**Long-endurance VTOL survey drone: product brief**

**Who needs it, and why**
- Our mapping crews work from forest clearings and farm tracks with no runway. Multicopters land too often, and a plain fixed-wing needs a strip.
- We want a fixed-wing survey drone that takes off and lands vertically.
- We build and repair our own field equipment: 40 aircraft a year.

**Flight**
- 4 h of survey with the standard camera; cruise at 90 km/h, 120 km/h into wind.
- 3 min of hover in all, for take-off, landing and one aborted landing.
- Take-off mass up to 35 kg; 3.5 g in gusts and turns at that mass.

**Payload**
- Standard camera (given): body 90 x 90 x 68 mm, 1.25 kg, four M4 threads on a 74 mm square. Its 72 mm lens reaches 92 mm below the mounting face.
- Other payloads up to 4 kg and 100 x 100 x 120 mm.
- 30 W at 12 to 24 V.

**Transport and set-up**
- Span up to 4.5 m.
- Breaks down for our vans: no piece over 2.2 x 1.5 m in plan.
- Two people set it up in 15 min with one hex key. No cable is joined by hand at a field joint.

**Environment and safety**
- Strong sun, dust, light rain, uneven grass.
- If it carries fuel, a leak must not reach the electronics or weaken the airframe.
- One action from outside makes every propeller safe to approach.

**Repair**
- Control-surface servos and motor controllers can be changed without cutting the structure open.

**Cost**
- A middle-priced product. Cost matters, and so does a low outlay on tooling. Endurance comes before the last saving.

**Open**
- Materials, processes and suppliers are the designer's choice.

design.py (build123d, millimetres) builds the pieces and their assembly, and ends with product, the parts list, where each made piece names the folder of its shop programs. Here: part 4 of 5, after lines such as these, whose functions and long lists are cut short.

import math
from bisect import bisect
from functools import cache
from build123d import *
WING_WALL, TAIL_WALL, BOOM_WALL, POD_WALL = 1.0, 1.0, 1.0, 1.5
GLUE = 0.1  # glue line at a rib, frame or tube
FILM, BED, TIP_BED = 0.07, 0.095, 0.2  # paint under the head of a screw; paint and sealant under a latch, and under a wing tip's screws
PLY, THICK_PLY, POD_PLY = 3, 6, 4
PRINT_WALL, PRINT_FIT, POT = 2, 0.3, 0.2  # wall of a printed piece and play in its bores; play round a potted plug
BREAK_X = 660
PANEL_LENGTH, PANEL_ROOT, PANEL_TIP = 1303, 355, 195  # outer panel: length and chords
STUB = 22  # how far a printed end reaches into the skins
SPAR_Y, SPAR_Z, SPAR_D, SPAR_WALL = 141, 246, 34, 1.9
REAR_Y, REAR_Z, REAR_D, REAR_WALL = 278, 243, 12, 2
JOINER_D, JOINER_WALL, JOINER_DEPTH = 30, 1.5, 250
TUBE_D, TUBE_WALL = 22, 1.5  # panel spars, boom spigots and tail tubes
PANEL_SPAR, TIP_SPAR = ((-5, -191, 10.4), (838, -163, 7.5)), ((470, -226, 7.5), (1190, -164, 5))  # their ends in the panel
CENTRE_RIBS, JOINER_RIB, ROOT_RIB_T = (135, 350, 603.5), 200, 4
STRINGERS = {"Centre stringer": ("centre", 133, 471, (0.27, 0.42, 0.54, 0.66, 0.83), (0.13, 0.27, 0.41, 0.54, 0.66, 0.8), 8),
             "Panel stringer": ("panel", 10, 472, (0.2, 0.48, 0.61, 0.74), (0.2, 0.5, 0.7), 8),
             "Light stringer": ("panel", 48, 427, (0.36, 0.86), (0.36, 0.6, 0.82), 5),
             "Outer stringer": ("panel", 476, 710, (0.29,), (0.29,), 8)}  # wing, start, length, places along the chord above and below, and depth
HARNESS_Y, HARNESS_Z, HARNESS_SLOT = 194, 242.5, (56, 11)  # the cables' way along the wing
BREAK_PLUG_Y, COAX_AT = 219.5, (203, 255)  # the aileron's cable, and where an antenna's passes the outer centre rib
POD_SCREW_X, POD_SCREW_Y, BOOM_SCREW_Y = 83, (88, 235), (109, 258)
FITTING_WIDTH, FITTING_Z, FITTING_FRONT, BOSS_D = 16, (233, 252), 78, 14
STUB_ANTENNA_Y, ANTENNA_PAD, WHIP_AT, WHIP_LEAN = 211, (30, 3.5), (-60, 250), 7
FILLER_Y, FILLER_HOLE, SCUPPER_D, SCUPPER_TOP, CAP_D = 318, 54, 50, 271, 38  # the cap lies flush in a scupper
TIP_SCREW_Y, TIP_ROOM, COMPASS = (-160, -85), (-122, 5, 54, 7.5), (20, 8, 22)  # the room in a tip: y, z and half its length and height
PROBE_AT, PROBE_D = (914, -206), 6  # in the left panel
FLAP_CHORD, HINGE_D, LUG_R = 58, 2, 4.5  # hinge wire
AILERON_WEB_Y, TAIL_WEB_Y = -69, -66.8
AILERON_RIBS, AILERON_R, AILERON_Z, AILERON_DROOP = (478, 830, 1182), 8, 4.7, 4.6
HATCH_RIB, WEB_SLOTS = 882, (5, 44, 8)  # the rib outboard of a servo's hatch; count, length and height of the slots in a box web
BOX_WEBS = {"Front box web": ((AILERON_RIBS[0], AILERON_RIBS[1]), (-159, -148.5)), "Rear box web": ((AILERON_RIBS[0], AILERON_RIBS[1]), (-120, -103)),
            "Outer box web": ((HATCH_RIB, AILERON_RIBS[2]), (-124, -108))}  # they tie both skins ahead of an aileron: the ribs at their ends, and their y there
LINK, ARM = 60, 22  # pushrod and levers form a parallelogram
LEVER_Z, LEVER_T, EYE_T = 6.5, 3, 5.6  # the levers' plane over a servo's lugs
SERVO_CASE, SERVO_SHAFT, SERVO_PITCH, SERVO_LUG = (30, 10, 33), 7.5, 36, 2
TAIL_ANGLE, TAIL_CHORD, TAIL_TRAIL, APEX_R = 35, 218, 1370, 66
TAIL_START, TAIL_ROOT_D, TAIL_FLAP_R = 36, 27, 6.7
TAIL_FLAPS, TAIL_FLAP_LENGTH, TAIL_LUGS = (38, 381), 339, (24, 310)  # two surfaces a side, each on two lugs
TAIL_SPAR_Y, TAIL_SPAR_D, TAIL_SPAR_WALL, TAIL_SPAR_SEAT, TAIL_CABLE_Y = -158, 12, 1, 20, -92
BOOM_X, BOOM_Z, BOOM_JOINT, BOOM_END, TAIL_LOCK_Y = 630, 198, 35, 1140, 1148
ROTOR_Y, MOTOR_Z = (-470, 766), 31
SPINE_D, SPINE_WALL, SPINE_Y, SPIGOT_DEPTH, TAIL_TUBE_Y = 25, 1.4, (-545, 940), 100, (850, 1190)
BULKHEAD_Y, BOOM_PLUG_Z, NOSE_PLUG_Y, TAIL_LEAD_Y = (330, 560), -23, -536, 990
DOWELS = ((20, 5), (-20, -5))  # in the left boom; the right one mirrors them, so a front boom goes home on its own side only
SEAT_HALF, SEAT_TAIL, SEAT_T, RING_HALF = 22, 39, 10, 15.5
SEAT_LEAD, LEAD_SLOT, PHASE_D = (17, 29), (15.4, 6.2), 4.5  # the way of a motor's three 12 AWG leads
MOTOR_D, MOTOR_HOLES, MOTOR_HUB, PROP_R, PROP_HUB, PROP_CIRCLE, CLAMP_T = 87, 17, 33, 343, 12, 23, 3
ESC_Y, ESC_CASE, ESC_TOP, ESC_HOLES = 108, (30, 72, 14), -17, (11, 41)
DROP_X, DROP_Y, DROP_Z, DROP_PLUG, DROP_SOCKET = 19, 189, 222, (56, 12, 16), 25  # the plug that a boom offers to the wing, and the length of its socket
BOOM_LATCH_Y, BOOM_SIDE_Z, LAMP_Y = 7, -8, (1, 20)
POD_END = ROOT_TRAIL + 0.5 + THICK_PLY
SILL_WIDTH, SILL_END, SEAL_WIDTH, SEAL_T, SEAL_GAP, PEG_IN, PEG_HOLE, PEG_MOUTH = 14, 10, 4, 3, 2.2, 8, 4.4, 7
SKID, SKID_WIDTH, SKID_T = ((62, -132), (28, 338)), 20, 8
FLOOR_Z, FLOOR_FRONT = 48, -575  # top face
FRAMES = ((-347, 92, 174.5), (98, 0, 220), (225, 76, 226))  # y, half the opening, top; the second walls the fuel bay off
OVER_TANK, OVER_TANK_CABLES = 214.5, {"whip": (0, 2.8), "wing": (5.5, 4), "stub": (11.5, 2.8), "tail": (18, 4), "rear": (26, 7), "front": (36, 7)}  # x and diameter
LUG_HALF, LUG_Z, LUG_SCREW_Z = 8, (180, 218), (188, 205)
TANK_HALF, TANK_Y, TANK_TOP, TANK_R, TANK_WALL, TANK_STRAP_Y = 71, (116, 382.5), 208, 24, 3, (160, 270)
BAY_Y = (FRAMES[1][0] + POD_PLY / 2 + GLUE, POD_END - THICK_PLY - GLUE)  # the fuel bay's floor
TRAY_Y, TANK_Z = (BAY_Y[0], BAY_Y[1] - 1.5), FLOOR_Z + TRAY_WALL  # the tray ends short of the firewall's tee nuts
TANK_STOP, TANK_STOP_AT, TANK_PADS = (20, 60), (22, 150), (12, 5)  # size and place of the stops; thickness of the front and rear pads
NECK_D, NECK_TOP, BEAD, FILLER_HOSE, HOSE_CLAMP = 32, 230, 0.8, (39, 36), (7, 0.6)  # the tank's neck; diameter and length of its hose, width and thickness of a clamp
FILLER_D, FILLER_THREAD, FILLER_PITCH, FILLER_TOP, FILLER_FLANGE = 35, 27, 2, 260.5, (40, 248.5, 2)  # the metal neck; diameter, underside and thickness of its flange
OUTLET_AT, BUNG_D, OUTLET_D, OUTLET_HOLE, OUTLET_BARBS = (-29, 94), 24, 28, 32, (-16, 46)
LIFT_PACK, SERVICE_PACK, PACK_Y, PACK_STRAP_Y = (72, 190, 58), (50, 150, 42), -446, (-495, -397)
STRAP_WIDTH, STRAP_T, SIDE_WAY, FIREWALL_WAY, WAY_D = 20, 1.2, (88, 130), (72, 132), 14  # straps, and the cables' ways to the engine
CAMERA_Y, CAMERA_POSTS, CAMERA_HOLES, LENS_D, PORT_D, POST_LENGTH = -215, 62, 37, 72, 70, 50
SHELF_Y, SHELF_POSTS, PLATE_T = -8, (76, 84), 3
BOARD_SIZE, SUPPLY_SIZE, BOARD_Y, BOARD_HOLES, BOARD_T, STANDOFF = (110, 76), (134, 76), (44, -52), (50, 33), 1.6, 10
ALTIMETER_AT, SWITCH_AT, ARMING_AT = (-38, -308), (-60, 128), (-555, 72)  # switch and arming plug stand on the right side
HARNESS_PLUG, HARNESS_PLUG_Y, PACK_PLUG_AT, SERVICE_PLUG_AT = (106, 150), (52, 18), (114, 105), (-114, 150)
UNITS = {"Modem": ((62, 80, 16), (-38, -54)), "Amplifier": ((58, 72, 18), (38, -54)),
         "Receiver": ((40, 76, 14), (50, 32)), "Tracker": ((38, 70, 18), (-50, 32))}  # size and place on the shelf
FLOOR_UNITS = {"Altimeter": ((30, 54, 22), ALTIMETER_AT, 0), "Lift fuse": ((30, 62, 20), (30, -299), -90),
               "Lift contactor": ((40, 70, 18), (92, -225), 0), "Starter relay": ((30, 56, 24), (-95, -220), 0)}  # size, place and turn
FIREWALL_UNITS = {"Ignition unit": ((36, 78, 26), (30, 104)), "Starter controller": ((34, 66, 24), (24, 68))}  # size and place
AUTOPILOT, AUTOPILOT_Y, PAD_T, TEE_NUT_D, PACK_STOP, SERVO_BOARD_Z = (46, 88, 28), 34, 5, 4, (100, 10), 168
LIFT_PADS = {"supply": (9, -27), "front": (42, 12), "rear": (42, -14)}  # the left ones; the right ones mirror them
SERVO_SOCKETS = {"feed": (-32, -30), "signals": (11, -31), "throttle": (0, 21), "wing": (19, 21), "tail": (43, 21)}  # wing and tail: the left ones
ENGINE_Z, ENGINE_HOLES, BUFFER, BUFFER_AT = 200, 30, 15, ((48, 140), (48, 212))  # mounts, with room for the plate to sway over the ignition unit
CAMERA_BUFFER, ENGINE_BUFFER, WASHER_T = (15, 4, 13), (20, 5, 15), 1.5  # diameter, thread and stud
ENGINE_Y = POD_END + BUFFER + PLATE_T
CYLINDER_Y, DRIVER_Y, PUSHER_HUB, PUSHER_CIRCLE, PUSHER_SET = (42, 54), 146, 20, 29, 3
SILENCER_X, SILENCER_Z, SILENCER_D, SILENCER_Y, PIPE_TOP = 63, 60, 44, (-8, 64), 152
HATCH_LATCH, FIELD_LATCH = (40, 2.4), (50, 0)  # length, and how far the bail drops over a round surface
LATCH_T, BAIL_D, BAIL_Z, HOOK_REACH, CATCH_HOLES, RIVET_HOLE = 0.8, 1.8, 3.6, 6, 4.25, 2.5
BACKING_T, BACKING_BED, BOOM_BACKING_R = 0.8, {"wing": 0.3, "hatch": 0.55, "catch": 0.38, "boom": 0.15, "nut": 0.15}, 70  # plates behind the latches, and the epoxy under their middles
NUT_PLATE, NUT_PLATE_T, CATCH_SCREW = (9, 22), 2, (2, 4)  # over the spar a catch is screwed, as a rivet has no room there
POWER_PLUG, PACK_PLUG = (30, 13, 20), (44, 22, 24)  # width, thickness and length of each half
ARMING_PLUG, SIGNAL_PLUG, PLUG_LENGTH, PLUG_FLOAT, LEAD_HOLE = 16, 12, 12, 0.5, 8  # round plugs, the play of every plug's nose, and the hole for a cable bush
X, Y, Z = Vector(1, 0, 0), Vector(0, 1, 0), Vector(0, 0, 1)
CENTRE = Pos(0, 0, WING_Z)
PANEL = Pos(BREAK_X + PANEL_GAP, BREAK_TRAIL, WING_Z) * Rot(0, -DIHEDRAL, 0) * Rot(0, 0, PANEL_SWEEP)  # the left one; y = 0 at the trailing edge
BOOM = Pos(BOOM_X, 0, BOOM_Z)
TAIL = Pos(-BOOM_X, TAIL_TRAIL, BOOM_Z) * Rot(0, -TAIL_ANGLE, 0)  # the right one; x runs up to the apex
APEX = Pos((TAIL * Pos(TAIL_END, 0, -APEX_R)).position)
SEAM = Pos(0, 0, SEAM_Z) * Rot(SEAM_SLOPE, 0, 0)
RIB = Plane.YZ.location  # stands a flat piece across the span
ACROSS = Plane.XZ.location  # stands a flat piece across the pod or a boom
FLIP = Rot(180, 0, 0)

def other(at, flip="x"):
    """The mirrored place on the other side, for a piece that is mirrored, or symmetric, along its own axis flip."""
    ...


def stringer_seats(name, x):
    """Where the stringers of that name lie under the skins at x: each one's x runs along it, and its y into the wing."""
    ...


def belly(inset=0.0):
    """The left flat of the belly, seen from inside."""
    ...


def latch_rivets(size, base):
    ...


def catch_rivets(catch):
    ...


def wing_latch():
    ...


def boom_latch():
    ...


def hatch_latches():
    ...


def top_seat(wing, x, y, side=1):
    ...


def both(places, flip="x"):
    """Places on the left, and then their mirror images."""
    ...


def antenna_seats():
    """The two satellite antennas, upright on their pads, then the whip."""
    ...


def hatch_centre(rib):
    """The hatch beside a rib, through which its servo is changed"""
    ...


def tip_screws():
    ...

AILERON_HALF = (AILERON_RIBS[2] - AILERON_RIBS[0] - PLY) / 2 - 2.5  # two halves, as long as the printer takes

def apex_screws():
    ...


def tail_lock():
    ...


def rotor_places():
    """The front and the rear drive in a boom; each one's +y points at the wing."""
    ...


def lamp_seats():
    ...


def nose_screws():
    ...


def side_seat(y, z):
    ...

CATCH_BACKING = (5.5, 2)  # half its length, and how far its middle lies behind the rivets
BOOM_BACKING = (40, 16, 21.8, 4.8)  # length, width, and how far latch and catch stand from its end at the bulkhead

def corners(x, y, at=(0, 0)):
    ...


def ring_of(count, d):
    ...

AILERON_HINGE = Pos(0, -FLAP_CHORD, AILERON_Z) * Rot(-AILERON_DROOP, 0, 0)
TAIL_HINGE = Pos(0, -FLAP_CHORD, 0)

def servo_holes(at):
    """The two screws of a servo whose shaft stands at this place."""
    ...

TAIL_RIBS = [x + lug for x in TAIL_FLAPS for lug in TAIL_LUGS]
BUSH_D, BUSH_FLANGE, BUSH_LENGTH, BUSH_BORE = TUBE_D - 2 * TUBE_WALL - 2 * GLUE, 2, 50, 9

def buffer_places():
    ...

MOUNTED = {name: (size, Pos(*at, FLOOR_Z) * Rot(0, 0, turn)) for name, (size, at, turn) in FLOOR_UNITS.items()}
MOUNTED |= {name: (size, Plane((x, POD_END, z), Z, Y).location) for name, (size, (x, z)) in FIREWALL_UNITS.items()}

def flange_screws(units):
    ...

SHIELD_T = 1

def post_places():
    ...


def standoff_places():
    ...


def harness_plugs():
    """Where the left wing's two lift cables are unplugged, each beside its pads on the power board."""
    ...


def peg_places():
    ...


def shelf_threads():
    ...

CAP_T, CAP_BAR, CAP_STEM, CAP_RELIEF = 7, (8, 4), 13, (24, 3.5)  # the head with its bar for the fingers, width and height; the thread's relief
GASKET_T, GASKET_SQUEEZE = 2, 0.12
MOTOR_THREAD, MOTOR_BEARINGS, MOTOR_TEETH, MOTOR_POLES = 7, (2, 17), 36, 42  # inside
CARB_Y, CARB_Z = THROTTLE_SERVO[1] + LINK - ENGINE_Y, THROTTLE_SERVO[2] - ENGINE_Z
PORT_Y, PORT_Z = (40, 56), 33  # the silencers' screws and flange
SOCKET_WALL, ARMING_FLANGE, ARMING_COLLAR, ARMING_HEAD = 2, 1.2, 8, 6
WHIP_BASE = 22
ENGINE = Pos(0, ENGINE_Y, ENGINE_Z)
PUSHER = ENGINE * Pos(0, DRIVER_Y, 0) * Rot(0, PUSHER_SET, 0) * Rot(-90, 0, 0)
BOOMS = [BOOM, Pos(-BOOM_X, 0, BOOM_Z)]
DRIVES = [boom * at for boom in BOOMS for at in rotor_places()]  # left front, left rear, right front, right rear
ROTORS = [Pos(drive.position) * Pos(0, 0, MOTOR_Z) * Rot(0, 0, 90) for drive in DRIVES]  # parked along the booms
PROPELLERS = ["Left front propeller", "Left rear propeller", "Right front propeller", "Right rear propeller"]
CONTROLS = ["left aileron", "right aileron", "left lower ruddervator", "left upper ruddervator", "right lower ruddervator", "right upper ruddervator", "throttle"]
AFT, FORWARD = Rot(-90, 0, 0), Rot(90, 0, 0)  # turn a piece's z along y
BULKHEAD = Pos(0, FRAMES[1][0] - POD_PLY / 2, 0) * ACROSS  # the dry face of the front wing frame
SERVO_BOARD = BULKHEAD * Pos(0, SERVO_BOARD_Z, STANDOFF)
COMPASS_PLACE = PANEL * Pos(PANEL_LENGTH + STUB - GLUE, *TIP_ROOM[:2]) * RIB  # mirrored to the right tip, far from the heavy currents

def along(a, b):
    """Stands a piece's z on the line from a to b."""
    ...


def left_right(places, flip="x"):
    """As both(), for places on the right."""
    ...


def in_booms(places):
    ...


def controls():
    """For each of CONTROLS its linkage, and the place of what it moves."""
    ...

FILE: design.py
@cache
def places():
    links, deck, camera = controls(), Pos(0, 0, FLOOR_Z), Pos(0, CAMERA_Y, FLOOR_Z + POST_LENGTH + BUFFER)
    shelf, tail_top = Pos(0, 0, FLOOR_Z + POST_LENGTH + PLATE_T), TAIL_TUBE_Y[1] + BUSH_FLANGE
    lugs = [(way * POD_SCREW_X, y, face) for y, face in zip(POD_SCREW_Y, (1, -1)) for way in (1, -1)]
    lug_screws = [Pos(x, y + face * (LUG_HALF + POD_PLY), z) * Rot(-90 * face, 0, 0) for x, y, face in lugs for z in LUG_SCREW_Z]
    mounts, cradle = [Pos(x, POD_END, z) * AFT for x, z in buffer_places()], [camera * Pos(x, y, -BUFFER) for x, y in corners(CAMERA_POSTS, CAMERA_POSTS)]
    standoffs = [deck * Pos(x, y) for x, y in standoff_places()] + [BULKHEAD * Pos(x, z) for x, z in corners(*BOARD_HOLES, (0, SERVO_BOARD_Z))]
    skid = belly().location * Pos(*((a + b) / 2 for a, b in zip(*SKID)), -SKID_T / 2) * Rot(0, 0, math.degrees(math.atan2(SKID[1][1] - SKID[0][1], SKID[1][0] - SKID[0][0])))
    hatch_seats = [both([pair[k] for pair in hatch_latches()], "y") for k in (0, 1)]
    wing_seats, boom_seats = ([both([latch[k]], "y") for k in (0, 1)] for latch in (wing_latch(), boom_latch()))
    boom_seats = [in_booms(seats) for seats in boom_seats]
    rivets = lambda size, latches, catches: [at * Pos(0, 0, LATCH_T) for base, catch in zip(latches, catches) for at in latch_rivets(size, base) + catch_rivets(catch)]
    antennas, ribs = [CENTRE * at for at in antenna_seats()], lambda frame, *xs: [frame * Pos(x, 0, 0) * RIB for x in xs]
    at_break, arming = Pos(BREAK_X, 0, 0) * RIB, other(side_seat(*ARMING_AT)) * Pos(0, 0, ARMING_FLANGE + GLUE)
    nose_frame, drop = Pos(0, FRAMES[0][0] - POD_PLY / 2, 0) * ACROSS, both([Pos(BOOM_X - DROP_X, DROP_Y, DROP_Z) * FLIP * Rot(0, 0, 90)], "y")
    behind = lambda seats, wall, kind: [at * Pos(0, 0, -wall - BACKING_BED[kind] - BACKING_T / 2) for at in seats]
    flush = lambda bore: Pos(0, 0, bore / 2 + GLUE)  # a locating pin ends short of its tube's bore
    signal = both([at_break * Pos(BREAK_PLUG_Y, HARNESS_Z)], "y") + in_booms([Pos(0, tail_top, 0) * AFT])
    power = in_booms([Pos(0, BOOM_JOINT, BOOM_PLUG_Z) * FORWARD])
    engine, filler = [ENGINE * Pos(way * SILENCER_X, 0, 0) for way in (1, -1)], Pos(0, FILLER_Y)
    cap, hose = filler * Pos(0, 0, FILLER_TOP + (1 - GASKET_SQUEEZE) * GASKET_T), filler * Pos(0, 0, FILLER_FLANGE[1] - FILLER_HOSE[1])
    front, back = BAY_Y[0] - GLUE, BAY_Y[1] + GLUE
    on_stops = lambda y: [Pos(way * TANK_STOP_AT[0], y, TANK_STOP_AT[1]) * ACROSS for way in (1, -1)]
    flanges = [(at, POD_PLY) for at in flange_screws(FLOOR_UNITS)] + [(at, THICK_PLY) for at in flange_screws(FIREWALL_UNITS)]
    probe, sides = PANEL * top_seat("panel", *PROBE_AT, -1), (1, -1)
    return {
        **dict.fromkeys(("Floor", "Tank floor"), [deck * Pos(0, 0, -POD_PLY / 2)]), "Bulkhead seal": [BULKHEAD * Pos(0, 0, -1.5 * POD_PLY)],
        **{name: [Pos(0, frame[0], 0) * ACROSS] for name, frame in zip(("Nose frame", "Front wing frame", "Rear wing frame"), FRAMES)},
        "Firewall": [Pos(0, POD_END - THICK_PLY / 2, 0) * ACROSS], "Heat shield": [Pos(0, POD_END + SHIELD_T / 2, 0) * ACROSS],
        "Wing lug": [Pos(x, y, 0) for x, y, _ in lugs], "Lug washer": lug_screws, "Lug screw": [at * Pos(0, 0, 0.8) for at in lug_screws],
        **dict.fromkeys(("Left pod shell", "Right pod shell", "Front keel tape", "Rear keel tape", "Bow tape", "Fuel tank", "Drip tray", "Hatch cord"), [Pos()]),
        "Bulkhead grommet": [BULKHEAD * Pos(way * SIDE_WAY[0], SIDE_WAY[1]) for way in sides], "Outlet grommet": [Pos(OUTLET_AT[0], POD_END, OUTLET_AT[1]) * AFT],
        "Firewall grommet": [Pos(way * FIREWALL_WAY[0], POD_END, FIREWALL_WAY[1]) * AFT for way in sides],
        "Skid": both([skid], "y"), **dict.fromkeys(("Ignition switch", "Switch nut"), [other(side_seat(*SWITCH_AT))]),
        "Hatch": [SEAM], "Hatch sill": [SEAM * Pos(0, 0, -(SEAL_GAP + PLY) / 2)], "Hatch seal": [SEAM * Pos(0, 0, (SEAL_T - SEAL_GAP) / 2)],
        "Hatch frame": [SEAM * Pos(0, 0, (SEAL_GAP + PLY) / 2)], "Hatch peg": [SEAM * Pos(x, y, SEAL_GAP / 2 + PLY) * FLIP for x, y in peg_places()],
        "Hatch latch": hatch_seats[0], "Field latch": wing_seats[0] + boom_seats[0], "Hatch catch": hatch_seats[1], "Field catch": wing_seats[1] + boom_seats[1],
        "Hatch rivet": rivets(HATCH_LATCH, *hatch_seats), "Boom rivet": rivets(FIELD_LATCH, *boom_seats),
        "Wing rivet": [at * Pos(0, 0, LATCH_T) for base in wing_seats[0] for at in latch_rivets(FIELD_LATCH, base)],
        "Catch screw": [at * Pos(0, 0, LATCH_T) for catch in wing_seats[1] for at in catch_rivets(catch)],
        "Catch nut plate": [at * Pos(0, 0, -WING_WALL - BACKING_BED["nut"] - NUT_PLATE_T / 2) for at in wing_seats[1]],
        "Hatch latch backing": behind(hatch_seats[0], POD_WALL, "hatch"), "Wing latch backing": behind(wing_seats[0], WING_WALL, "wing"),
        "Catch backing": [at * Pos(CATCH_BACKING[1], 0, 0) for at in behind(hatch_seats[1], POD_WALL, "catch")],
        "Boom backing": [at * Rot(0, 0, turn) * Pos(end, 0, -BED - BOOM_WALL - BACKING_BED["boom"]) for seats, turn, end in zip(boom_seats, (0, 180), BOOM_BACKING[2:]) for at in seats],
        "Post": [deck * Pos(x, y) for x, y in post_places()], "Standoff": standoffs,
        "Post nut": [deck * Pos(x, y, -POD_PLY) * FLIP for x, y in post_places()], "Standoff nut": [at * Pos(0, 0, -POD_PLY) * FLIP for at in standoffs],
        "Power board": [deck * Pos(0, BOARD_Y[0], STANDOFF)], "Supply board": [deck * Pos(0, BOARD_Y[1], STANDOFF)],
        "Servo board": [SERVO_BOARD], "Board screw": [at * Pos(0, 0, STANDOFF + BOARD_T) for at in standoffs],
        "Avionics shelf": [shelf * Pos(0, SHELF_Y, -PLATE_T / 2)], "Shelf screw": [shelf * Pos(x, y) for x, y in post_places()[4:]],
        **{name: [shelf * Pos(x, y)] for name, (_, (x, y)) in UNITS.items()}, "Unit screw": [shelf * Pos(x, y + SHELF_Y, 2) for x, y in shelf_threads()],
        "Autopilot pad": [shelf * Pos(0, AUTOPILOT_Y, PAD_T / 2)], "Autopilot": [shelf * Pos(0, AUTOPILOT_Y, PAD_T)],
        **{name: [at] for name, (_, at) in MOUNTED.items()},
        "Flange screw": [at * Pos(0, 0, 2) for at, _ in flanges], "Tee nut": [at * Pos(0, 0, -wood) for at, wood in flanges],
        "Plug bracket": both([Pos(0, 0, HARNESS_PLUG[1] - THICK_PLY / 2)], "z"),
        **dict.fromkeys(("Harness socket", "Harness plug"), both([Pos(0, 0, HARNESS_PLUG[1]) * at for at in harness_plugs()], "y")),
        # The packs are alike and in series, so one socket is turned half round: each has its key at the plus pole.
        **dict.fromkeys(("Pack socket", "Pack plug"), [nose_frame * Pos(way * PACK_PLUG_AT[0], PACK_PLUG_AT[1]) * Rot(0, 0, -90 * way) for way in sides]),
        **dict.fromkeys(("Service socket", "Service plug"), [nose_frame * Pos(*SERVICE_PLUG_AT)]),
        "Pack stop": [deck * Pos(0, PACK_Y + way * (LIFT_PACK[1] + PACK_STOP[1] + 1) / 2, THICK_PLY / 2) for way in sides],
        "Camera plate": [camera * Pos(0, 0, PLATE_T / 2)], "Camera": [camera * Pos(0, 0, PLATE_T)],
        "Camera screw": [camera * Pos(x, y) * FLIP for x, y in corners(CAMERA_HOLES, CAMERA_HOLES)],
        "Rubber buffer": cradle, "Buffer nut": [at * Pos(0, 0, BUFFER + PLATE_T) for at in cradle],
        "Engine buffer": mounts, "Penny washer": [at * Pos(0, 0, -THICK_PLY) * FLIP for at in mounts],
        "Engine nut": [at * Pos(0, 0, BUFFER + PLATE_T) for at in mounts] + [at * Pos(0, 0, -THICK_PLY - WASHER_T) * FLIP for at in mounts],
        "Lift pack": [deck * Pos(way * (LIFT_PACK[0] + 1) / 2, PACK_Y) for way in (1, -1)], "Service pack": [deck * Pos(0, PACK_Y, LIFT_PACK[2])],
        "Pack strap": [Pos(0, y, 0) * ACROSS for y in PACK_STRAP_Y], "Tank strap": [Pos(0, y, 0) * ACROSS for y in TANK_STRAP_Y],
        **dict.fromkeys(("Arming socket", "Arming plug", "Arming ring"), [arming]), "Fuel outlet": [Pos(OUTLET_AT[0], TANK_Y[1], OUTLET_AT[1]) * AFT],
        "Cap gasket": [filler * Pos(0, 0, FILLER_TOP + GASKET_T / 2)], "Filler cap": [cap], "Vent valve": [cap * Pos(0, 0, -CAP_STEM) * FLIP],
        "Fuel pickup": [Pos(OUTLET_AT[0], FILLER_Y, TANK_Z + TANK_WALL)], "Filler neck": [filler], "Scupper": [filler], "Filler hose": [hose],
        "Hose clamp": [hose * Pos(0, 0, z) for z in (2.5, FILLER_HOSE[1] - 2.5 - HOSE_CLAMP[0])],
        "Tank stop": on_stops(front + THICK_PLY / 2) + on_stops(back - THICK_PLY / 2) + on_stops(back - 1.5 * THICK_PLY),
        "Front tank pad": on_stops(front + THICK_PLY + TANK_PADS[0] / 2), "Rear tank pad": on_stops(back - 2 * THICK_PLY - TANK_PADS[1] / 2),

        "Engine plate": [Pos(0, ENGINE_Y, 0)], **dict.fromkeys(("Engine", "Generator", "Crank encoder", "Carburettor", "Choke solenoid"), [ENGINE]),
        "Engine screw": [ENGINE * Pos(x, -PLATE_T, z) * FORWARD for x, z in corners(ENGINE_HOLES, ENGINE_HOLES)],
        "Air filter": [ENGINE * Pos(-3, CARB_Y, 68)], "Plug cap": [ENGINE * Plane((way * 110, y, 0), -Z, X * way).location for way, y in zip((1, -1), CYLINDER_Y)],
        "Silencer": engine, "Silencer screw": [at * Pos(0, y, PORT_Z + 8) for at in engine for y in PORT_Y],
        "Crankshaft": [PUSHER], "Pusher propeller": [PUSHER], "Pusher clamp": [PUSHER * Pos(0, 0, PUSHER_HUB + CLAMP_T / 2)],
        "Pusher screw": [PUSHER * Pos(x, y, PUSHER_HUB + CLAMP_T) for x, y in ring_of(4, PUSHER_CIRCLE)], "Throttle lever": [links[-1]["moves"]],

        **dict.fromkeys(("Centre top skin", "Centre bottom skin", "Centre wing tape"), [CENTRE]), "Filler grommet": [CENTRE * top_seat("centre", 0, FILLER_Y) * Pos(0, 0, -0.55)],
        **{name: both([(CENTRE if wing == "centre" else PANEL) * at.location for at in stringer_seats(name, start)], "z") for name, (wing, start, *_) in STRINGERS.items()},
        "Locating pin": both([Pos(x, REAR_Y, REAR_Z) * flush(REAR_D - 2 * REAR_WALL) for x in (POD_SCREW_X, BOOM_X)])
        + in_booms([at * RIB * flush(SPINE_D - 2 * SPINE_WALL) for at in rotor_places() + [Pos(0, y, 0) for y in BOOM_SCREW_Y]]),
        "Centre spar": [Pos(0.2 - BREAK_X, SPAR_Y, SPAR_Z) * RIB], "Rear spar": [Pos(0.2 - BREAK_X, REAR_Y, REAR_Z) * RIB],
        "Wing fitting": both(ribs(CENTRE, POD_SCREW_X, BOOM_X), "z"), "End rib": both(ribs(CENTRE, BREAK_X - THICK_PLY / 2), "z"),
        **{name + " centre rib": both(ribs(CENTRE, x), "z") for name, x in zip(("Inner", "Middle", "Outer"), CENTRE_RIBS)},
        "Wing screw": [Pos(way * x, y, FITTING_Z[1]) for x, ys in ((POD_SCREW_X, POD_SCREW_Y), (BOOM_X, BOOM_SCREW_Y)) for way in (1, -1) for y in ys],
        "Antenna socket": antennas, "Antenna pad": antennas[:2], "Satellite antenna": antennas[:2], "Whip base": antennas[2:], "Whip": [Pos((antennas[2] * Pos(0, 0, WHIP_BASE)).position) * Rot(-WHIP_LEAN, 0, 0)],
        "Signal socket": signal, "Signal plug": signal, "Power socket": power, "Power plug": power, "Drop socket": drop, "Drop plug": drop,

        **{f"{side} {name}": [at] for side, at in (("Left", PANEL), ("Right", other(PANEL))) for name in ("top skin", "bottom skin", "wing tape", "wing tip")},
        "Tip screw": both([PANEL * at * Pos(0, 0, TIP_BED) for at in tip_screws()]), "Compass": [other(COMPASS_PLACE)],
        "Root rib": both(ribs(CENTRE, BREAK_X + ROOT_RIB_T / 2), "z"), "Tip spar": both([PANEL * along(*TIP_SPAR)]),
        **{name: both(ribs(PANEL, x), "z") for name, x in zip(("Joiner rib", "Inner hinge rib", "Servo rib", "Outer hinge rib", "Hatch rib"), (JOINER_RIB, *AILERON_RIBS, HATCH_RIB))},
        **{name: both([PANEL * Plane((xs[0], ys[0], 0), (xs[1] - xs[0], ys[1] - ys[0], 0), (ys[1] - ys[0], xs[0] - xs[1], 0)).location], "z") for name, (xs, ys) in BOX_WEBS.items()},
        "Panel spar": both([PANEL * along(*PANEL_SPAR)]), "Wing joiner": both([at_break * Pos(SPAR_Y, SPAR_Z, -JOINER_DEPTH)]),
        "Twist pin": both([at_break * Pos(REAR_Y, REAR_Z)]), "Pin nut": both([at_break * Pos(REAR_Y, REAR_Z, ROOT_RIB_T)]),
        **{name: both([PANEL * Pos(x, AILERON_WEB_Y, 0) * ACROSS], "z") for name, x in zip(("Aileron web", "Outer aileron web"), AILERON_RIBS)},
        "Inner aileron": both([links[0]["moves"] * Pos(-AILERON_HALF, 0, 0)], "z"), "Left outer aileron": [links[0]["moves"]], "Right outer aileron": [links[1]["moves"]],
        "Aileron dowel": both([links[0]["moves"] * Pos(-12, 16, 0) * RIB]), "Aileron hinge wire": both([PANEL * Pos(AILERON_RIBS[0] - 5, 0, 0) * AILERON_HINGE * RIB]),
        "Airspeed probe": [probe], "Probe pad": [probe * Pos(0, 0, -WING_WALL - 0.25 - THICK_PLY / 2)],
        "Wing servo cover": both([PANEL * top_seat("panel", *hatch_centre(AILERON_RIBS[1]), -1)]),
        "Tail servo cover": left_right([TAIL * top_seat("tail", *hatch_centre(x + TAIL_LUGS[0]), -1) for x in TAIL_FLAPS]),
        "Servo": [link["servo"] for link in links], "Servo arm": [link["arm"] for link in links],
        "Servo screw": [at * Pos(0, 0, SERVO_LUG) for link in links for at in servo_holes(link["servo"])],
        "Servo nut": [at * Pos(0, 0, -PLY) * FLIP for link in links for at in servo_holes(link["servo"])],
        **dict.fromkeys(("Ball link", "Ball stud"), [link[end] for link in links for end in ("near", "far")]),
        "Pushrod": [link["near"] * Pos(LINK - 10, 0, EYE_T / 2) * RIB for link in links], "Stud nut": [link["far"] * Pos(0, 0, -LEVER_T) * FLIP for link in links[:-1]],
        "Rod nut": [link[end] * Pos(17, 0, EYE_T / 2) * RIB for link in links for end in ("near", "far")],

        **dict.fromkeys(("Front boom top", "Front boom bottom", "Rear boom top", "Rear boom bottom", "Nose plug"), BOOMS),
        **{f"{side} {end} boom tape": BOOMS for side in ("Left", "Right") for end in ("front", "rear")}, "Plug saddle": both([BOOM * Pos(0, DROP_Y, 0)], "y"),
        "Front spine": in_booms([Pos(0, SPINE_Y[0], 0) * AFT]), "Rear spine": in_booms([Pos(0, BOOM_JOINT + 0.2, 0) * AFT]),
        "Boom spigot": in_booms([Pos(0, BOOM_JOINT + SPIGOT_DEPTH, 0) * FORWARD]), "Tail tube": in_booms([Plane((0, TAIL_TUBE_Y[0], 0), Z, Y).location]),
        "Boom bulkhead": both([BOOM * Pos(0, y, 0) * ACROSS for y in (BOOM_JOINT - THICK_PLY / 2, BOOM_JOINT + THICK_PLY / 2, *BULKHEAD_Y)], "z"),
        "Boom dowel": both([BOOM * Pos(x, BOOM_JOINT - 7, z) * AFT for x, z in DOWELS]), "Boom hanger": in_booms([Pos(0, y, 0) for y in BOOM_SCREW_Y]),
        "Tail bush": signal[2:], "Nose screw": in_booms([at * Pos(0, 0, FILM) for at in nose_screws()]), "Tail screw": in_booms([tail_lock()]),
        "Seat bush": both([BOOM * Pos(SEAT_LEAD[0], y + way * SEAT_LEAD[1], MOTOR_Z - SEAT_T) * FLIP * Rot(0, 0, 90) for y, way in zip(ROTOR_Y, sides)]),
        "Tube bush": both([BOOM * Pos(-TUBE_D / 2, TAIL_LEAD_Y, 0) * Rot(0, -90, 0)]),
        "Red lamp": [BOOMS[0] * at for at in lamp_seats()], "Green lamp": [BOOMS[1] * at for at in lamp_seats()],
        "Motor seat": DRIVES, **dict.fromkeys(("Controller hanger", "Motor controller"), [at * Pos(0, ESC_Y, 0) for at in DRIVES]),
        "Controller screw": [at * Pos(x, ESC_Y + y, ESC_TOP - 2) * FLIP for at in DRIVES for x, y in corners(*ESC_HOLES)[:2]],
        **dict.fromkeys(("Motor base", "Motor stator"), [at * Pos(0, 0, MOTOR_Z) for at in DRIVES]), "Motor bell": ROTORS, "Motor magnets": ROTORS,
        "Motor bearing": [at * Pos(0, 0, MOTOR_Z + z) for at in DRIVES for z in MOTOR_BEARINGS],
        "Motor screw": [at * Pos(x, y, MOTOR_Z - SEAT_T) * FLIP for at in DRIVES for x, y in corners(MOTOR_HOLES, MOTOR_HOLES)],
        **{name: [at * Pos(0, 0, MOTOR_HUB)] for name, at in zip(PROPELLERS, ROTORS)},
        "Rotor clamp": [at * Pos(0, 0, MOTOR_HUB + PROP_HUB + CLAMP_T / 2) for at in ROTORS],
        "Rotor screw": [at * Pos(x, y, MOTOR_HUB + PROP_HUB + CLAMP_T) for at in ROTORS for x, y in ring_of(4, PROP_CIRCLE)],

        **dict.fromkeys(("Left tail top skin", "Left tail bottom skin", "Left tail root"), [other(TAIL)]), **dict.fromkeys(("Right tail top skin", "Right tail bottom skin", "Right tail root"), [TAIL]),
        "Tail rib": left_right(ribs(TAIL, *TAIL_RIBS), "z"), "Tail tape": left_right([TAIL], "z"),
        "Tail spar": left_right([TAIL * Pos(TAIL_START + STUB - TAIL_SPAR_SEAT, TAIL_SPAR_Y, 0) * RIB]),
        **{name: left_right([TAIL * Pos(x, TAIL_WEB_Y, 0) * ACROSS for x in xs], "z") for name, xs in (("Tail web", TAIL_RIBS[::2]), ("Short tail web", TAIL_RIBS[1:2]))},
        "Tail hinge wire": left_right([TAIL * Pos(TAIL_START + PRINT_FIT, 0, 0) * TAIL_HINGE * RIB]),
        "Left ruddervator": [link["moves"] for link in links[2:4]], "Right ruddervator": [link["moves"] for link in links[4:6]],
        "Apex": [APEX], "Apex screw": left_right([TAIL * at * Pos(0, 0, FILM) for at in apex_screws()]), "Apex insert": left_right([TAIL * at * Pos(0, 0, -TAIL_WALL - 0.4) for at in apex_screws()]),
    }


def copies(name, piece):
    return [at * piece for at in places()[name]]


# ---------------------------------------------------------------- what holds what, and the order of assembly

def named(name, *numbers):
    return [f"{name}-{k}" for k in numbers or range(1, len(places()[name]) + 1)]


def share(name, k, of=2):
    """The copies of a piece that belong to the k-th of so many sides, drives or linkages."""
    count = len(places()[name]) // of
    return named(name)[k * count:(k + 1) * count]


def frame_of(copy):
    name, _, number = copy.rpartition("-")
    return Plane(places()[name][int(number) - 1])


def put(names, way=None, travel=None):
    """One step for each copy; without a way, the first piece."""
    return [{"put": [name]} | ({"from": tuple(way), "travel": travel} if way is not None else {}) for name in names]


def fit(names, travel=30, way=1):
    """Copies that don't touch each other come along their own z, those of one direction in one step."""
    steps = {}
    for name in names:
        steps.setdefault(tuple(round(way * v, 5) for v in frame_of(name).z_dir), []).append(name)
    return [{"put": together, "from": z, "travel": travel} for z, together in steps.items()]


def group(name, steps, way, travel):
    return [{"group": name, "steps": steps}, {"put": ["@" + name], "from": tuple(way), "travel": travel}]


def pair(first, second, how="glue"):
    return [[a, b, how] for a in first for b in second]


def riveted(kind, numbers, rivets):
    """Each latch is laid over the seam with its catch plate hooked in, and fastened."""
    return [{"put": [f"{kind} latch-{n}", f"{kind} catch-{n}"], "from": tuple(frame_of(f"{kind} latch-{n}").z_dir), "travel": 20} for n in numbers] + fit(rivets)


def servo_steps(k):
    servo = frame_of(f"Servo-{k + 1}").z_dir
    return [{"put": named("Servo", k + 1) + named("Servo arm", k + 1), "from": tuple(servo), "travel": 40}, *fit(share("Servo screw", k, 7), 12), *fit(share("Servo nut", k, 7), 6)]


def link_steps(k):
    (near, far), nuts = share("Ball link", k, 7), share("Rod nut", k, 7)
    steps = put(named("Pushrod", k + 1)) + put([nuts[0], near], -frame_of(near).x_dir, 20) + put([nuts[1], far], -frame_of(far).x_dir, 20)
    return group(CONTROLS[k] + " link", steps, frame_of(near).z_dir, 10) + fit(share("Ball stud", k, 7), 14) + fit(named("Stud nut")[k:k + 1], 8)


def mated(kind, way, travel):
    """The parts of each connector go in together."""
    parts = [named(f"{kind} {part}") for part in ("socket", "plug", "ring") if f"{kind} {part}" in places()]
    return [{"put": list(unit), "from": tuple(way), "travel": travel} for unit in zip(*parts)]


def stringer_work(name, k, skins, ribs):
    """The stringers of one side are glued into the ribs' notches, and then to the bottom or the top skin."""
    strips, above = share(name, k), len(STRINGERS[name][3])
    steps = [step for strip in strips for step in put([strip], -frame_of(strip).y_dir, 12)]
    return steps, pair(strips, ribs) + pair(strips[:above], skins[1:]) + pair(strips[above:], skins[:1])


def pod_work():
    shells, frames = ["Left pod shell-1", "Right pod shell-1"], ["Nose frame-1", "Front wing frame-1", "Rear wing frame-1", "Firewall-1"]
    floors, tapes, on_floor = named("Floor") + named("Tank floor"), ["Front keel tape-1", "Rear keel tape-1", "Bow tape-1"], 2 * len(FLOOR_UNITS)
    lugs = lambda k: put(share("Wing lug", k), Y * (2 * k - 1), 30) + fit(share("Lug washer", k)) + fit(share("Lug screw", k))
    steps = put(floors[:1]) + fit(named("Tee nut")[:on_floor], 10, -1) + fit(named("Pack stop")) + put(frames[:1], -Z, 200) + put(frames[1:2], Y, 20) + lugs(0)
    steps += fit(named("Post") + named("Standoff")) + fit(named("Post nut") + named("Standoff nut")) + fit(named("Bulkhead grommet"), 10) + put(named("Bulkhead seal") + floors[1:], Y, 20)
    stops, pads, tray = named("Tank stop"), named("Front tank pad") + named("Rear tank pad"), named("Drip tray")
    steps += put(stops[:2] + pads[:2], Y, 20) + put(tray, Z, 40) + put(frames[2:3], -Z, 250) + lugs(1) + put(named("Plug bracket"), -Y, 20) + mated("Harness", Z, 30) + mated("Pack", -Y, 30) + mated("Service", -Y, 30)
    firewall = put(frames[3:]) + fit(named("Tee nut")[on_floor:], 10, -1)
    steps += group("firewall", firewall, Y, 40) + put(named("Heat shield"), Y, 40) + fit(named("Firewall grommet"), 10) + put(stops[2:] + pads[2:], -Y, 20)
    steps += fit(named("Power board") + named("Supply board") + [f"{name}-1" for name in FLOOR_UNITS], 70) + fit(named("Board screw")[:8] + named("Flange screw")[:on_floor])
    steps += fit(named("Avionics shelf")) + fit(named("Shelf screw")) + fit([f"{name}-1" for name in UNITS]) + fit(named("Unit screw")) + fit(named("Autopilot pad")) + fit(named("Autopilot"))
    steps += fit(named("Servo board"), 15) + fit(named("Board screw")[8:], 15) + put(tapes[:2], -Z, 10)
    steps += group("left side", put(shells[:1]) + put(tapes[2:], -X, 30) + fit(share("Hatch latch backing", 0), 10, -1), X, 160) + put(named("Hatch sill"), -X, 280)
    right = put(shells[1:]) + fit(share("Hatch latch backing", 1) + named("Ignition switch"), 30, -1) + fit(named("Switch nut")) + mated("Arming", frame_of("Arming plug-1").z_dir, 20)
    steps += group("right side", right, -X, 160) + fit(named("Skid"), 20, -1) + fit(named("Hatch seal"))
    engine = ["Engine-1", "Generator-1", "Crank encoder-1", "Crankshaft-1", "Carburettor-1", "Choke solenoid-1", "Throttle lever-1", "Air filter-1", *named("Plug cap")]
    power = put(named("Engine plate")) + fit(named("Engine buffer"), 20, -1) + fit(share("Engine nut", 0)) + servo_steps(6)
    power += [{"put": engine, "from": tuple(Y), "travel": 80}] + fit(named("Engine screw")) + link_steps(6) + fit(named("Silencer")) + fit(named("Silencer screw"), 50)
    steps += fit([f"{name}-1" for name in FIREWALL_UNITS]) + fit(named("Flange screw")[on_floor:]) + group("power plant", power, Y, 40) + fit(named("Penny washer")) + fit(share("Engine nut", 1))
    clamps = named("Hose clamp")
    filler = put(named("Fuel tank")) + put(named("Filler hose") + clamps + named("Filler neck") + named("Scupper"), Z, 40)
    steps += group("tank", filler, Z, 220) + [{"put": [name], "in_place": "wound"} for name in named("Tank strap")]
    lift = OUTLET_AT[1] - TANK_Z - TANK_WALL - 7  # the pickup, on its hose, goes in ahead of the bung and follows it out, through firewall and tank
    steps += [{"put": named("Fuel pickup"), "path": [(0, 0, lift), (0, 110, 0)]}] + fit(named("Fuel outlet"), 45) + fit(named("Outlet grommet"), 35)
    joins = pair(shells[:1], shells[1:]) + pair(frames + floors + tapes + named("Hatch sill"), shells) + pair(frames[:2], floors[:1]) + pair(frames[1:], floors[1:])
    joins += pair(frames[:1], tapes[:1] + named("Pack socket") + named("Service socket")) + pair(frames[1:3], tapes[1:2]) + pair(frames[1:2], named("Bulkhead seal"))
    joins += [[skid, shell, "glue"] for skid, shell in zip(named("Skid"), shells)] + pair(named("Hatch seal"), named("Hatch sill"))
    joins += pair(named("Autopilot pad"), named("Autopilot") + named("Avionics shelf")) + pair(named("Arming socket"), shells[1:]) + pair(named("Heat shield"), frames[3:])
    joins += pair(named("Pack stop"), floors[:1]) + pair(named("Tee nut")[:on_floor], floors[:1], "press") + pair(named("Tee nut")[on_floor:], frames[3:], "press")
    joins += pair(named("Bulkhead grommet"), frames[1:2], "snap") + pair(named("Firewall grommet") + named("Outlet grommet"), frames[3:], "snap")
    for k, bracket in enumerate(named("Plug bracket")):
        joins += pair([bracket], [shells[k], frames[1], *share("Harness socket", k)]) + pair(share("Hatch latch backing", k), [shells[k]])
    joins += pair(named("Fuel outlet"), named("Fuel tank"), "press") + pair(named("Fuel pickup"), named("Fuel tank"), "rests")
    joins += pair(tray, floors[1:] + frames[3:]) + pair(stops[:2], frames[1:2]) + pair(stops[2:4], frames[3:]) + pair(named("Scupper"), named("Filler neck"))
    joins += [[outer, inner, "glue"] for outer, inner in zip(stops[4:] + pads, stops[2:4] + stops[:2] + stops[4:])]
    joins += pair(named("Filler hose"), named("Fuel tank") + named("Filler neck"), "press") + pair(clamps, named("Filler hose"), "crimp")
    joins += pair(named("Tank strap"), named("Fuel tank") + floors[1:], "tie")  # a strap is drawn tight and shut by its hook-and-loop end
    return steps, joins

def centre_work():
    skins, spars, tape = ["Centre bottom skin-1", "Centre top skin-1"], ["Centre spar-1", "Rear spar-1"], named("Centre wing tape")
    pins, backings, strips = named("Locating pin", 1, 2, 3, 4), named("Catch nut plate"), []
    steps, joins = put(spars[:1]), pair(skins[:1], skins[1:]) + pair(tape, skins) + pair(named("Wing fitting"), spars)
    joins += pair(skins[1:], named("Antenna socket", 3) + named("Antenna pad") + backings + named("Hatch cord")) + pair(named("Filler grommet"), skins[1:], "snap")
    joins += [[pin, fitting, "glue"] for pin, fitting in zip(pins, named("Wing fitting"))] + pair(named("Cap gasket"), named("Filler cap"), "snap")
    for k, out in enumerate((X, -X)):
        inner, outer = share("Wing fitting", k)
        ribs = [f"{name}-{k + 1}" for name in ("Inner centre rib", "Middle centre rib", "Outer centre rib", "End rib")]
        steps += put([inner, *ribs[:3]], out, BREAK_X) + put(named("Drop socket", k + 1), out, 10) + put([outer], out, 60)
        steps += group(f"end rib {k + 1}", put(ribs[3:]) + put(named("Signal socket", k + 1), -out, 20), out, 30)
        laid, glued = stringer_work("Centre stringer", k, skins, ribs[:3])
        strips += laid
        joins += glued + pair(ribs, spars + skins) + pair(named("Signal socket", k + 1), ribs[3:]) + pair(named("Drop socket", k + 1), ribs[2:3]) + pair(named("Antenna socket", k + 1), named("Antenna pad", k + 1))
    steps += put(spars[1:], X, 2 * BREAK_X) + fit(pins, 12) + strips + group("centre bottom", put(skins[:1]) + put(tape, Y + Z / 4, 20), -Z, 50)
    top = put(skins[1:]) + fit(backings + named("Antenna socket", 3), 20, -1) + fit(named("Filler grommet"), 10) + [{"put": ["Whip base-1", "Whip-1"], "from": tuple(frame_of("Whip base-1").z_dir), "travel": 20}]
    for n in (1, 2):
        top += group(f"antenna {n}", put(named("Antenna pad", n)) + fit(named("Antenna socket", n), 20, -1) + fit(named("Satellite antenna", n)), Z, 20)
    cap = put(named("Filler cap")) + fit(named("Cap gasket"), 20, -1) + fit(named("Vent valve"))
    steps += group("centre top", top, Z, 50) + put(named("Hatch cord"), -Y, 20)
    return group("centre wing", steps, Z, 60) + fit(named("Wing screw", 1, 2, 3, 4), 50) + group("cap", cap, Z, 30), joins


def drive_work(k):
    motor = [f"{name}-{k + 1}" for name in ("Motor base", "Motor stator", "Motor bell", "Motor magnets")] + share("Motor bearing", k, 4)
    return [{"put": motor, "from": tuple(Z), "travel": 20}] + fit(share("Motor screw", k, 4), 90), fit(named("Motor controller", k + 1), 40, -1) + fit(share("Controller screw", k, 4))


def boom_work(k):
    side, n = ("left", "right")[k], k + 1
    one = lambda *names: [f"{name}-{n}" for name in names]
    bulkheads, lamps, front, rear, hangers = share("Boom bulkhead", k), named(("Red lamp", "Green lamp")[k]), 2 * k, 2 * k + 1, share("Boom hanger", k)
    rear_skins, front_skins, pins = one("Rear boom bottom", "Rear boom top"), one("Front boom bottom", "Front boom top"), share("Locating pin", n, 3)
    on_rear = [bulkheads[1], hangers[0], *one("Plug saddle"), hangers[1], *bulkheads[2:], f"Controller hanger-{rear + 1}", f"Motor seat-{rear + 1}"]
    on_front = [bulkheads[0], f"Controller hanger-{front + 1}", f"Motor seat-{front + 1}", *one("Nose plug")]
    joins = [[pin, held, "glue"] for pin, held in zip(pins, share("Motor seat", k) + hangers)]

    def shut(end, skins, backings):
        tapes = one(f"Left {end} boom tape", f"Right {end} boom tape")
        joins.extend(pair(skins[:1], skins[1:] + backings) + pair(tapes, skins))
        return group(f"{side} {end} boom bottom", put(skins[:1]) + put(tapes[:1], -X, 10) + put(tapes[1:], X, 10) + fit(backings, 10, -1), -Z, 60) + put(skins[1:], Z, 50)

    motor, controller = drive_work(rear)
    steps = put(one("Rear spine")) + put(on_rear + one("Tail tube"), Y, 920) + put(one("Tail bush") + named("Signal socket", n + 2), Y, 60) + put(one("Power socket"), -Y, 30)
    steps += fit(pins[1:] + named("Seat bush", rear + 1) + one("Tube bush"), 12) + put(one("Drop plug"), Z, 20) + shut("rear", rear_skins, share("Boom backing", k + 2, 4))
    steps = group(side + " rear boom", steps + controller + motor, -Z, 80) + fit(share("Wing screw", k + 2, 4), 50)
    motor, controller = drive_work(front)
    nose = put(one("Front spine")) + put(on_front, -Y, 600) + put(one("Boom spigot", "Power plug") + share("Boom dowel", k), Y, 110) + fit(pins[:1] + named("Seat bush", front + 1), 12)
    steps += group(side + " front boom", nose + shut("front", front_skins, share("Boom backing", k, 4)) + fit(share("Nose screw", k) + lamps) + controller + motor, -Y, 120)
    joins += pair(on_rear + one("Tail tube"), one("Rear spine")) + pair(on_front + one("Boom spigot"), one("Front spine")) + pair(one("Tail bush"), one("Tail tube") + named("Signal socket", n + 2))
    joins += pair(bulkheads[1:] + one("Tail tube"), rear_skins) + pair(bulkheads[:1] + one("Nose plug"), front_skins) + pair(one("Plug saddle"), rear_skins[1:] + one("Drop plug"))
    joins += pair(one("Power socket"), bulkheads[1:2]) + pair(one("Power plug") + share("Boom dowel", k), bulkheads[:1]) + pair(lamps, front_skins[1:])
    joins += pair(one("Tube bush"), one("Tail tube")) + [[bush, seat_, "glue"] for bush, seat_ in zip(share("Seat bush", k), share("Motor seat", k))]
    return steps + riveted("Field", (3 + 2 * k, 4 + 2 * k), share("Boom rivet", k)), joins


def tail_work():
    steps, joins = put(named("Apex")) + fit(named("Apex insert")), pair(named("Apex insert"), named("Apex"), "press")  # the knurled inserts are melted in
    for k, side in enumerate(("Left", "Right")):
        ribs, spar, root, plug_, tape = share("Tail rib", k), named("Tail spar", k + 1), named(side + " tail root"), named("Signal plug", k + 3), named("Tail tape", k + 1)
        skins, up, out = [side + " tail bottom skin-1", side + " tail top skin-1"], frame_of(spar[0]).z_dir, frame_of(root[0]).z_dir
        webs = [share("Tail web", k)[0], f"Short tail web-{k + 1}", share("Tail web", k)[1]]
        panel = put(spar) + put(ribs, up, 720) + servo_steps(2 + 2 * k) + servo_steps(3 + 2 * k) + group(side.lower() + " tail bottom", put(skins[:1]) + put(tape, Y + out / 4, 20), -out, 50)
        panel += put(webs + skins[1:], out, 30) + group(side.lower() + " tail root", put(root) + put(plug_, -Y, 80), -up, 40) + fit(share("Tail servo cover", k))
        panel += put(named(side + " ruddervator"), Y, 30) + put(named("Tail hinge wire", k + 1), up, 720) + link_steps(2 + 2 * k) + link_steps(3 + 2 * k)
        steps += group(side.lower() + " tail panel", panel, -up, 40) + fit(share("Apex screw", k))
        joins += pair(skins[:1], skins[1:]) + pair(ribs, spar + skins) + pair(root, spar + skins + plug_) + pair(webs + tape, skins)
        joins += [join for n, strip in enumerate(webs) for join in pair([strip], ribs[n:n + 2])]
        joins += pair(share("Tail servo cover", k), skins[:1], "snap") + pair(share("Servo nut", 2 + 2 * k, 7), ribs[:1]) + pair(share("Servo nut", 3 + 2 * k, 7), ribs[2:3])
    return group("tail", steps, Y, 70) + fit(named("Tail screw")), joins


def panel_work(k):
    side, n, out = ("Left", "Right")[k], k + 1, X * (1 - 2 * k)
    one = lambda *names: [f"{name}-{n}" for name in names]
    ribs, skins, webs = one("Root rib", "Joiner rib", "Inner hinge rib", "Servo rib", "Outer hinge rib"), [side + " bottom skin-1", side + " top skin-1"], one("Aileron web", "Outer aileron web")
    spar, wire, up, halves = frame_of(f"Panel spar-{n}").z_dir, frame_of(f"Aileron hinge wire-{n}").z_dir, frame_of(skins[0]).z_dir, one("Inner aileron") + named(side + " outer aileron")
    tape, tip, in_tip = named(side + " wing tape"), named(side + " wing tip"), one("Aileron hinge wire") + named("Compass")[:k]
    hatch_rib, boxes = one("Hatch rib"), one(*BOX_WEBS)
    inner, light, outer = (stringer_work(name + " stringer", k, skins, on) for name, on in (("Panel", ribs[1:3]), ("Light", ribs[1:2]), ("Outer", ribs[2:] + hatch_rib)))
    steps = put(one("Panel spar")) + put(ribs[:1], -spar, 20) + put(ribs[1:4], spar, 700) + put(one("Wing joiner", "Twist pin", "Signal plug"), -out, 260) + put(one("Pin nut"), out, 20)
    steps += servo_steps(k) + put(one("Tip spar") + hatch_rib + ribs[4:], frame_of(f"Tip spar-{n}").z_dir, 400) + inner[0] + light[0] + outer[0]
    bottom = put(skins[:1]) + put(tape, Y + up / 4, 20) + ([] if k else fit(named("Probe pad"), 20, -1) + fit(named("Airspeed probe")))
    steps += group(side.lower() + " wing bottom", bottom, -up, 50) + put(webs + boxes, up, 40) + group(side.lower() + " wing top", put(skins[1:]) + fit(one("Wing latch backing"), 10, -1), up, 50)
    steps += fit(one("Wing servo cover")) + group(side.lower() + " aileron", put(halves[:1]) + put(one("Aileron dowel") + halves[1:], wire, 30), frame_of(halves[1]).y_dir, 70)
    steps += group(side.lower() + " tip", put(tip) + put(in_tip, -wire, 50), wire, 860) + fit(share("Tip screw", k)) + link_steps(k)
    joins = inner[1] + light[1] + outer[1] + pair(skins[:1], skins[1:]) + pair(ribs + hatch_rib + webs + boxes + tape, skins) + pair(ribs[:4], one("Panel spar")) + pair(ribs[:2], one("Wing joiner")) + pair(in_tip, tip)
    joins += pair(webs[:1], ribs[2:4]) + pair(webs[1:], ribs[3:]) + pair(one("Signal plug"), ribs[:1]) + pair(halves[:1], halves[1:]) + pair(one("Aileron dowel"), halves)
    joins += pair(boxes[:2], ribs[2:4]) + pair(boxes[2:], hatch_rib + ribs[4:]) + pair(hatch_rib, webs[1:])
    joins += pair(ribs[2:] + hatch_rib, one("Tip spar")) + pair(one("Wing servo cover"), skins[:1], "snap") + pair(share("Servo nut", k, 7), ribs[3:4]) + pair(one("Wing latch backing"), skins[1:])
    joins += [] if k else pair(named("Probe pad"), skins[:1] + named("Airspeed probe"))
    return group(side.lower() + " wing", steps, out, JOINER_DEPTH + 20) + riveted("Field", [n], share("Wing rivet", k) + share("Catch screw", k)), joins


def final_work():
    steps = fit([f"{name}-1" for name in PROPELLERS] + named("Pusher propeller"), 40) + fit(named("Rotor clamp") + named("Pusher clamp")) + fit(named("Rotor screw") + named("Pusher screw"), 40)
    steps += fit(named("Rubber buffer")) + group("payload", put(named("Camera plate")) + fit(named("Camera"), 100) + fit(named("Camera screw")), Z, 220) + fit(named("Buffer nut"))
    steps += fit(named("Lift pack"), 150) + fit(named("Service pack"), 100) + [{"put": [name], "in_place": "wound"} for name in named("Pack strap")]
    up, backings = Plane(SEAM).z_dir, named("Catch backing")
    steps += group("hatch", put(named("Hatch")) + fit(backings, 10, -1) + put(named("Hatch frame") + named("Hatch peg"), -up, 30), up, 90) + riveted("Hatch", (1, 2, 3, 4), named("Hatch rivet"))
    joins = pair(named("Hatch frame"), named("Hatch") + named("Hatch peg")) + pair(backings, named("Hatch"))
    return steps, joins + pair(named("Pack strap"), named("Lift pack") + named("Service pack") + named("Floor"), "tie")


def mechanism():
    """Bodies, joints, loops and drives."""
    bodies, joints, loops, drives = {"airframe": []}, [], [], []
    hinge = lambda name, on, at, axis, **more: joints.append({"name": name, "type": "hinge", "on": on, "moves": name, "at": tuple(at.position), "axis": tuple(axis), **more})
    for k, (prop, axis) in enumerate(zip(PROPELLERS, (-Z, Z, Z, -Z))):  # diagonal rotors turn the same way
        name = prop.lower().replace("propeller", "rotor")
        bodies[name] = [prop + "-1", *(f"{piece}-{k + 1}" for piece in ("Motor bell", "Motor magnets", "Rotor clamp")), *share("Rotor screw", k, 4)]
        hinge(name, "airframe", ROTORS[k], axis)
        drives.append({"joint": name, "by": [f"Motor stator-{k + 1}", f"Motor bell-{k + 1}"], "rated": 3, "peak": 4.5, "speed": 30000})  # 47 A, 71 A, 5000 rpm
    bodies["pusher"] = ["Crankshaft-1", "Pusher propeller-1", "Pusher clamp-1", *named("Pusher screw")]
    hinge("pusher", "airframe", PUSHER, Y)  # the blades would strike the ground: the starter starts the engine in the air, and for landing holds them level by the crank's encoder
    drives.append({"joint": "pusher", "by": ["Engine-1", "Crankshaft-1"], "rated": 4.5, "peak": 5.5, "speed": 45000})  # 7500 rpm
    moved = [[f"Inner aileron-{n}", f"Aileron dowel-{n}", f"{side} outer aileron-1"] for n, side in ((1, "Left"), (2, "Right"))]
    moved += [[name] for name in named("Left ruddervator") + named("Right ruddervator") + named("Throttle lever")]
    for k, (name, link) in enumerate(zip(CONTROLS, controls())):
        axis, (near, far) = X if name == "throttle" else Plane(link["moves"]).x_dir, share("Ball stud", k, 7)
        bodies |= {name + " servo": [f"Servo arm-{k + 1}", near], name + " rod": [f"Pushrod-{k + 1}", *share("Ball link", k, 7), *share("Rod nut", k, 7)], name: [*moved[k], far, *named("Stud nut")[k:k + 1]]}
        hinge(name + " servo", "airframe", link["arm"], axis, range=link["throw"])
        hinge(name + " rod", name + " servo", link["near"], axis)
        hinge(name, "airframe", link["moves"], axis)
        loops.append({"between": [name + " rod", name], "at": tuple(link["far"].position), "axis": tuple(axis)})
        drives.append({"joint": name + " servo", "by": [f"Servo-{k + 1}", f"Servo arm-{k + 1}"], "rated": 1.5, "peak": 2, "speed": 400})
    return {"bodies": bodies, "joints": joints, "loops": loops, "drives": drives}


# ---------------------------------------------------------------- cables

def cable(d, finish, *points):
    """A cable along straight runs through the points, with bends of a little over three diameters."""
    points = [Vector(p) for p in points]
    ways = [(b - a).normalized() for a, b in zip(points, points[1:])]
    through = [(points[0], ways[0])]
    for corner, before, after in zip(points[1:], ways, ways[1:]):
        back = 3.2 * d * math.tan(math.radians(before.get_angle(after)) / 2)
        through += [(corner - before * back, before), (corner + after * back, after)]
    through.append((points[-1], ways[-1]))
    return {"d": d, "finish": finish + " rubber", "through": [["airframe", tuple(p), tuple(way)] for p, way in through]}


def socket_on(name, end, x=0):
    """The front (-1) or the rear (1) socket of a unit on the shelf."""
    size, (cx, cy) = UNITS[name]
    return Vector(cx + x, cy + end * (size[1] / 2 - 15), FLOOR_Z + POST_LENGTH + PLATE_T + size[2])


def terminal(name, end, x=0, out=0):
    """The same for a unit on the floor or the firewall, or a point out from there; end 0 is the middle of its case."""
    size, at = MOUNTED[name]
    return (at * Pos(x, end * (size[1] / 2 - 15), size[2] - 3 * (end == 0) + out)).position


def lead(name, end, x, out):
    return [terminal(name, end, x), terminal(name, end, x, out)]


def servo_socket(name, way, out):
    """A socket on the servo board, and a point out from there."""
    x, y = SERVO_SOCKETS[name]
    return [(SERVO_BOARD * Pos(way * x, y, BOARD_T + z)).position for z in (0, out)]


def level(point, z):
    return Vector(point.X, point.Y, z)


BOARD_TOP, UNDER_SHELF, OVER_SHELF, LIFT_LEAD_Z = FLOOR_Z + STANDOFF + BOARD_T, 83, 146, 92
AUTOPILOT_SOCKET = FLOOR_Z + POST_LENGTH + PLATE_T + PAD_T + 17


def into_wing(name, y):
    """From over the tank up into the centre wing's cable way."""
    return [(OVER_TANK_CABLES[name][0], y - 3, OVER_TANK), (62, y, HARNESS_Z)]


def over_tank(name, y):
    return OVER_TANK_CABLES[name][0], y, OVER_TANK


def side_cables(way):
    """All that runs out into the left (1) or the right (-1) wing, boom and tail panel."""
    run = lambda d, finish, *points: cable(d, finish, *((way * p.X, p.Y, p.Z) for p in map(Vector, points)))
    on = lambda frame, *points: [(frame * Pos(p)).position for p in points]
    size = {name: d for name, (_, d) in OVER_TANK_CABLES.items()}
    drop, low, half = BOOM_X - DROP_X, BOOM_Z + BOOM_PLUG_Z, POWER_PLUG[2]
    to_socket, from_plug = lambda y: (drop - DROP_PLUG[1] / 2, y, HARNESS_Z), lambda y: (drop, y, DROP_Z - DROP_PLUG[2])
    ends = {"front": [(BOOM_X, 125, low), (BOOM_X, BOOM_JOINT + half, low)], "rear": [(BOOM_X, 228, low), (BOOM_X, ROTOR_Y[1] - ESC_Y - ESC_CASE[1] / 2, low)]}
    found = []
    for pad, y, plug_y in zip(ends, (172, 181), HARNESS_PLUG_Y):
        start, plug_ = Vector(LIFT_PADS[pad][0], BOARD_Y[0] + LIFT_PADS[pad][1], BOARD_TOP), Vector(HARNESS_PLUG[0], plug_y, HARNESS_PLUG[1])
        found.append(run(size[pad], "black", start, level(start, UNDER_SHELF), level(plug_, UNDER_SHELF), plug_ - Z * half))
        found.append(run(size[pad], "black", plug_ + Z * half, level(plug_, 196), over_tank(pad, plug_y + 4), *into_wing(pad, y), to_socket(y)))
        found.append(run(size[pad], "black", from_plug(y), (drop, y, low), *ends[pad]))
    found.append(run(size["front"], "black", (BOOM_X, BOOM_JOINT - half, low), (BOOM_X, ROTOR_Y[0] + ESC_Y + ESC_CASE[1] / 2, low)))
    for y, toward in zip(ROTOR_Y, (1, -1)):
        for k in (-1, 0, 1):  # three phases
            riser = (BOOM_X + SEAT_LEAD[0], y + toward * (SEAT_LEAD[1] + k * (PHASE_D + 0.1)))
            found.append(run(PHASE_D, "black", (BOOM_X + 5 * k, y + toward * (ESC_Y - ESC_CASE[1] / 2), low - 3), (*riser, low - 2 + 5 * k), (*riser, BOOM_Z + MOTOR_Z + 8)))
    for y, side in zip(LAMP_Y, (1, -1)):
        lamp = [(0, y, 216), (0, y, 211.6), (16, y, 211.6), (16, -6, 182), (9, -2, low + 2), (9, BOOM_JOINT - half, low + 2)]
        found.append(run(1.2, "red", *((BOOM_X + side * x, y, z) for x, y, z in lamp)))
    beside, height, tail_x = BOOM_X + DOWELS[1][0], BOOM_Z + DOWELS[1][1], BOOM_X - 17.5
    start = servo_socket("tail", 1, 20)
    found.append(run(size["tail"], "grey", *start, over_tank("tail", start[1].Y), *into_wing("tail", 193), to_socket(193)))
    found.append(run(size["tail"], "grey", from_plug(193), (drop, 193, height), (beside, 300, height), (beside, 860, height), (tail_x, 930, BOOM_Z), (tail_x, TAIL_LEAD_Y - 2.6, BOOM_Z),
                     (BOOM_X + 1, TAIL_LEAD_Y + 4.4, BOOM_Z), (BOOM_X, TAIL_TUBE_Y[1] + BUSH_FLANGE - PLUG_LENGTH, BOOM_Z)))
    servo_y = -FLAP_CHORD - LINK + SERVO_SHAFT - SERVO_CASE[0] / 2
    for x, shift in zip(TAIL_FLAPS, (-1.6, 1.6)):
        foot, y = x + TAIL_LUGS[0] + PLY / 2 + 6 - SERVO_CASE[2], TAIL_CABLE_Y + shift
        points = on(TAIL, (-shift, TAIL_TUBE_Y[1] + BUSH_FLANGE + PLUG_LENGTH - TAIL_TRAIL, 0), (-shift, y, 0), (foot - 14, y, 0), (foot - 14, servo_y, 0), (foot, servo_y, 0))
        found.append(run(3, "grey", *((-p.X, p.Y, p.Z) for p in points)))
    start = servo_socket("wing", 1, 20)
    found.append(run(size["wing"], "grey", *start, over_tank("wing", start[1].Y), *into_wing("wing", BREAK_PLUG_Y), (BREAK_X - PLUG_LENGTH, BREAK_PLUG_Y, HARNESS_Z)))
    plug_end = lambda shift: [(BREAK_X + PLUG_LENGTH + x, BREAK_PLUG_Y + shift, HARNESS_Z) for x in (0, 30)]
    found.append(run(3, "grey", *plug_end(-1.5), *on(PANEL, (150, servo_y, 7.5), (AILERON_RIBS[1] + PLY / 2 + 6 - SERVO_CASE[2], servo_y, 7))))
    stem, past = (top_seat("panel", *PROBE_AT, -1) * Pos(0, 0, -8)).position, [(150, -115, 7.5), (230, -115, 7.5), (440, -109, 6.6), (500, -109, 6.5), (780, -86, 6.2)]
    if way > 0:
        past += [(stem.X, -86, 6.2), (stem.X, -171, 7), (stem.X, -182, 15), level(stem, 15), stem]
    else:
        past += [(900, -86, 6.2), (1150, -91, 5), (1200, -91, 5), (1250, *TIP_ROOM[:2]), (PANEL_LENGTH + STUB - GLUE - COMPASS[2], *TIP_ROOM[:2])]
    found.append(run(2, "grey", *plug_end(1.5), *on(PANEL, *past)))
    start, jack = socket_on("Receiver", 1, 3 * way), (CENTRE * antenna_seats()[0] * Pos(0, 0, -6.5)).position
    coax = [over_tank("stub", start.Y), *into_wing("stub", COAX_AT[0]), (480, COAX_AT[0], HARNESS_Z), (560, *COAX_AT), (CENTRE_RIBS[2] + 6, *COAX_AT), (jack.X - 3, jack.Y, jack.Z)]
    return found + [cable(size["stub"], "black", start, level(start, 176), *((way * x, y, z) for x, y, z in coax))]
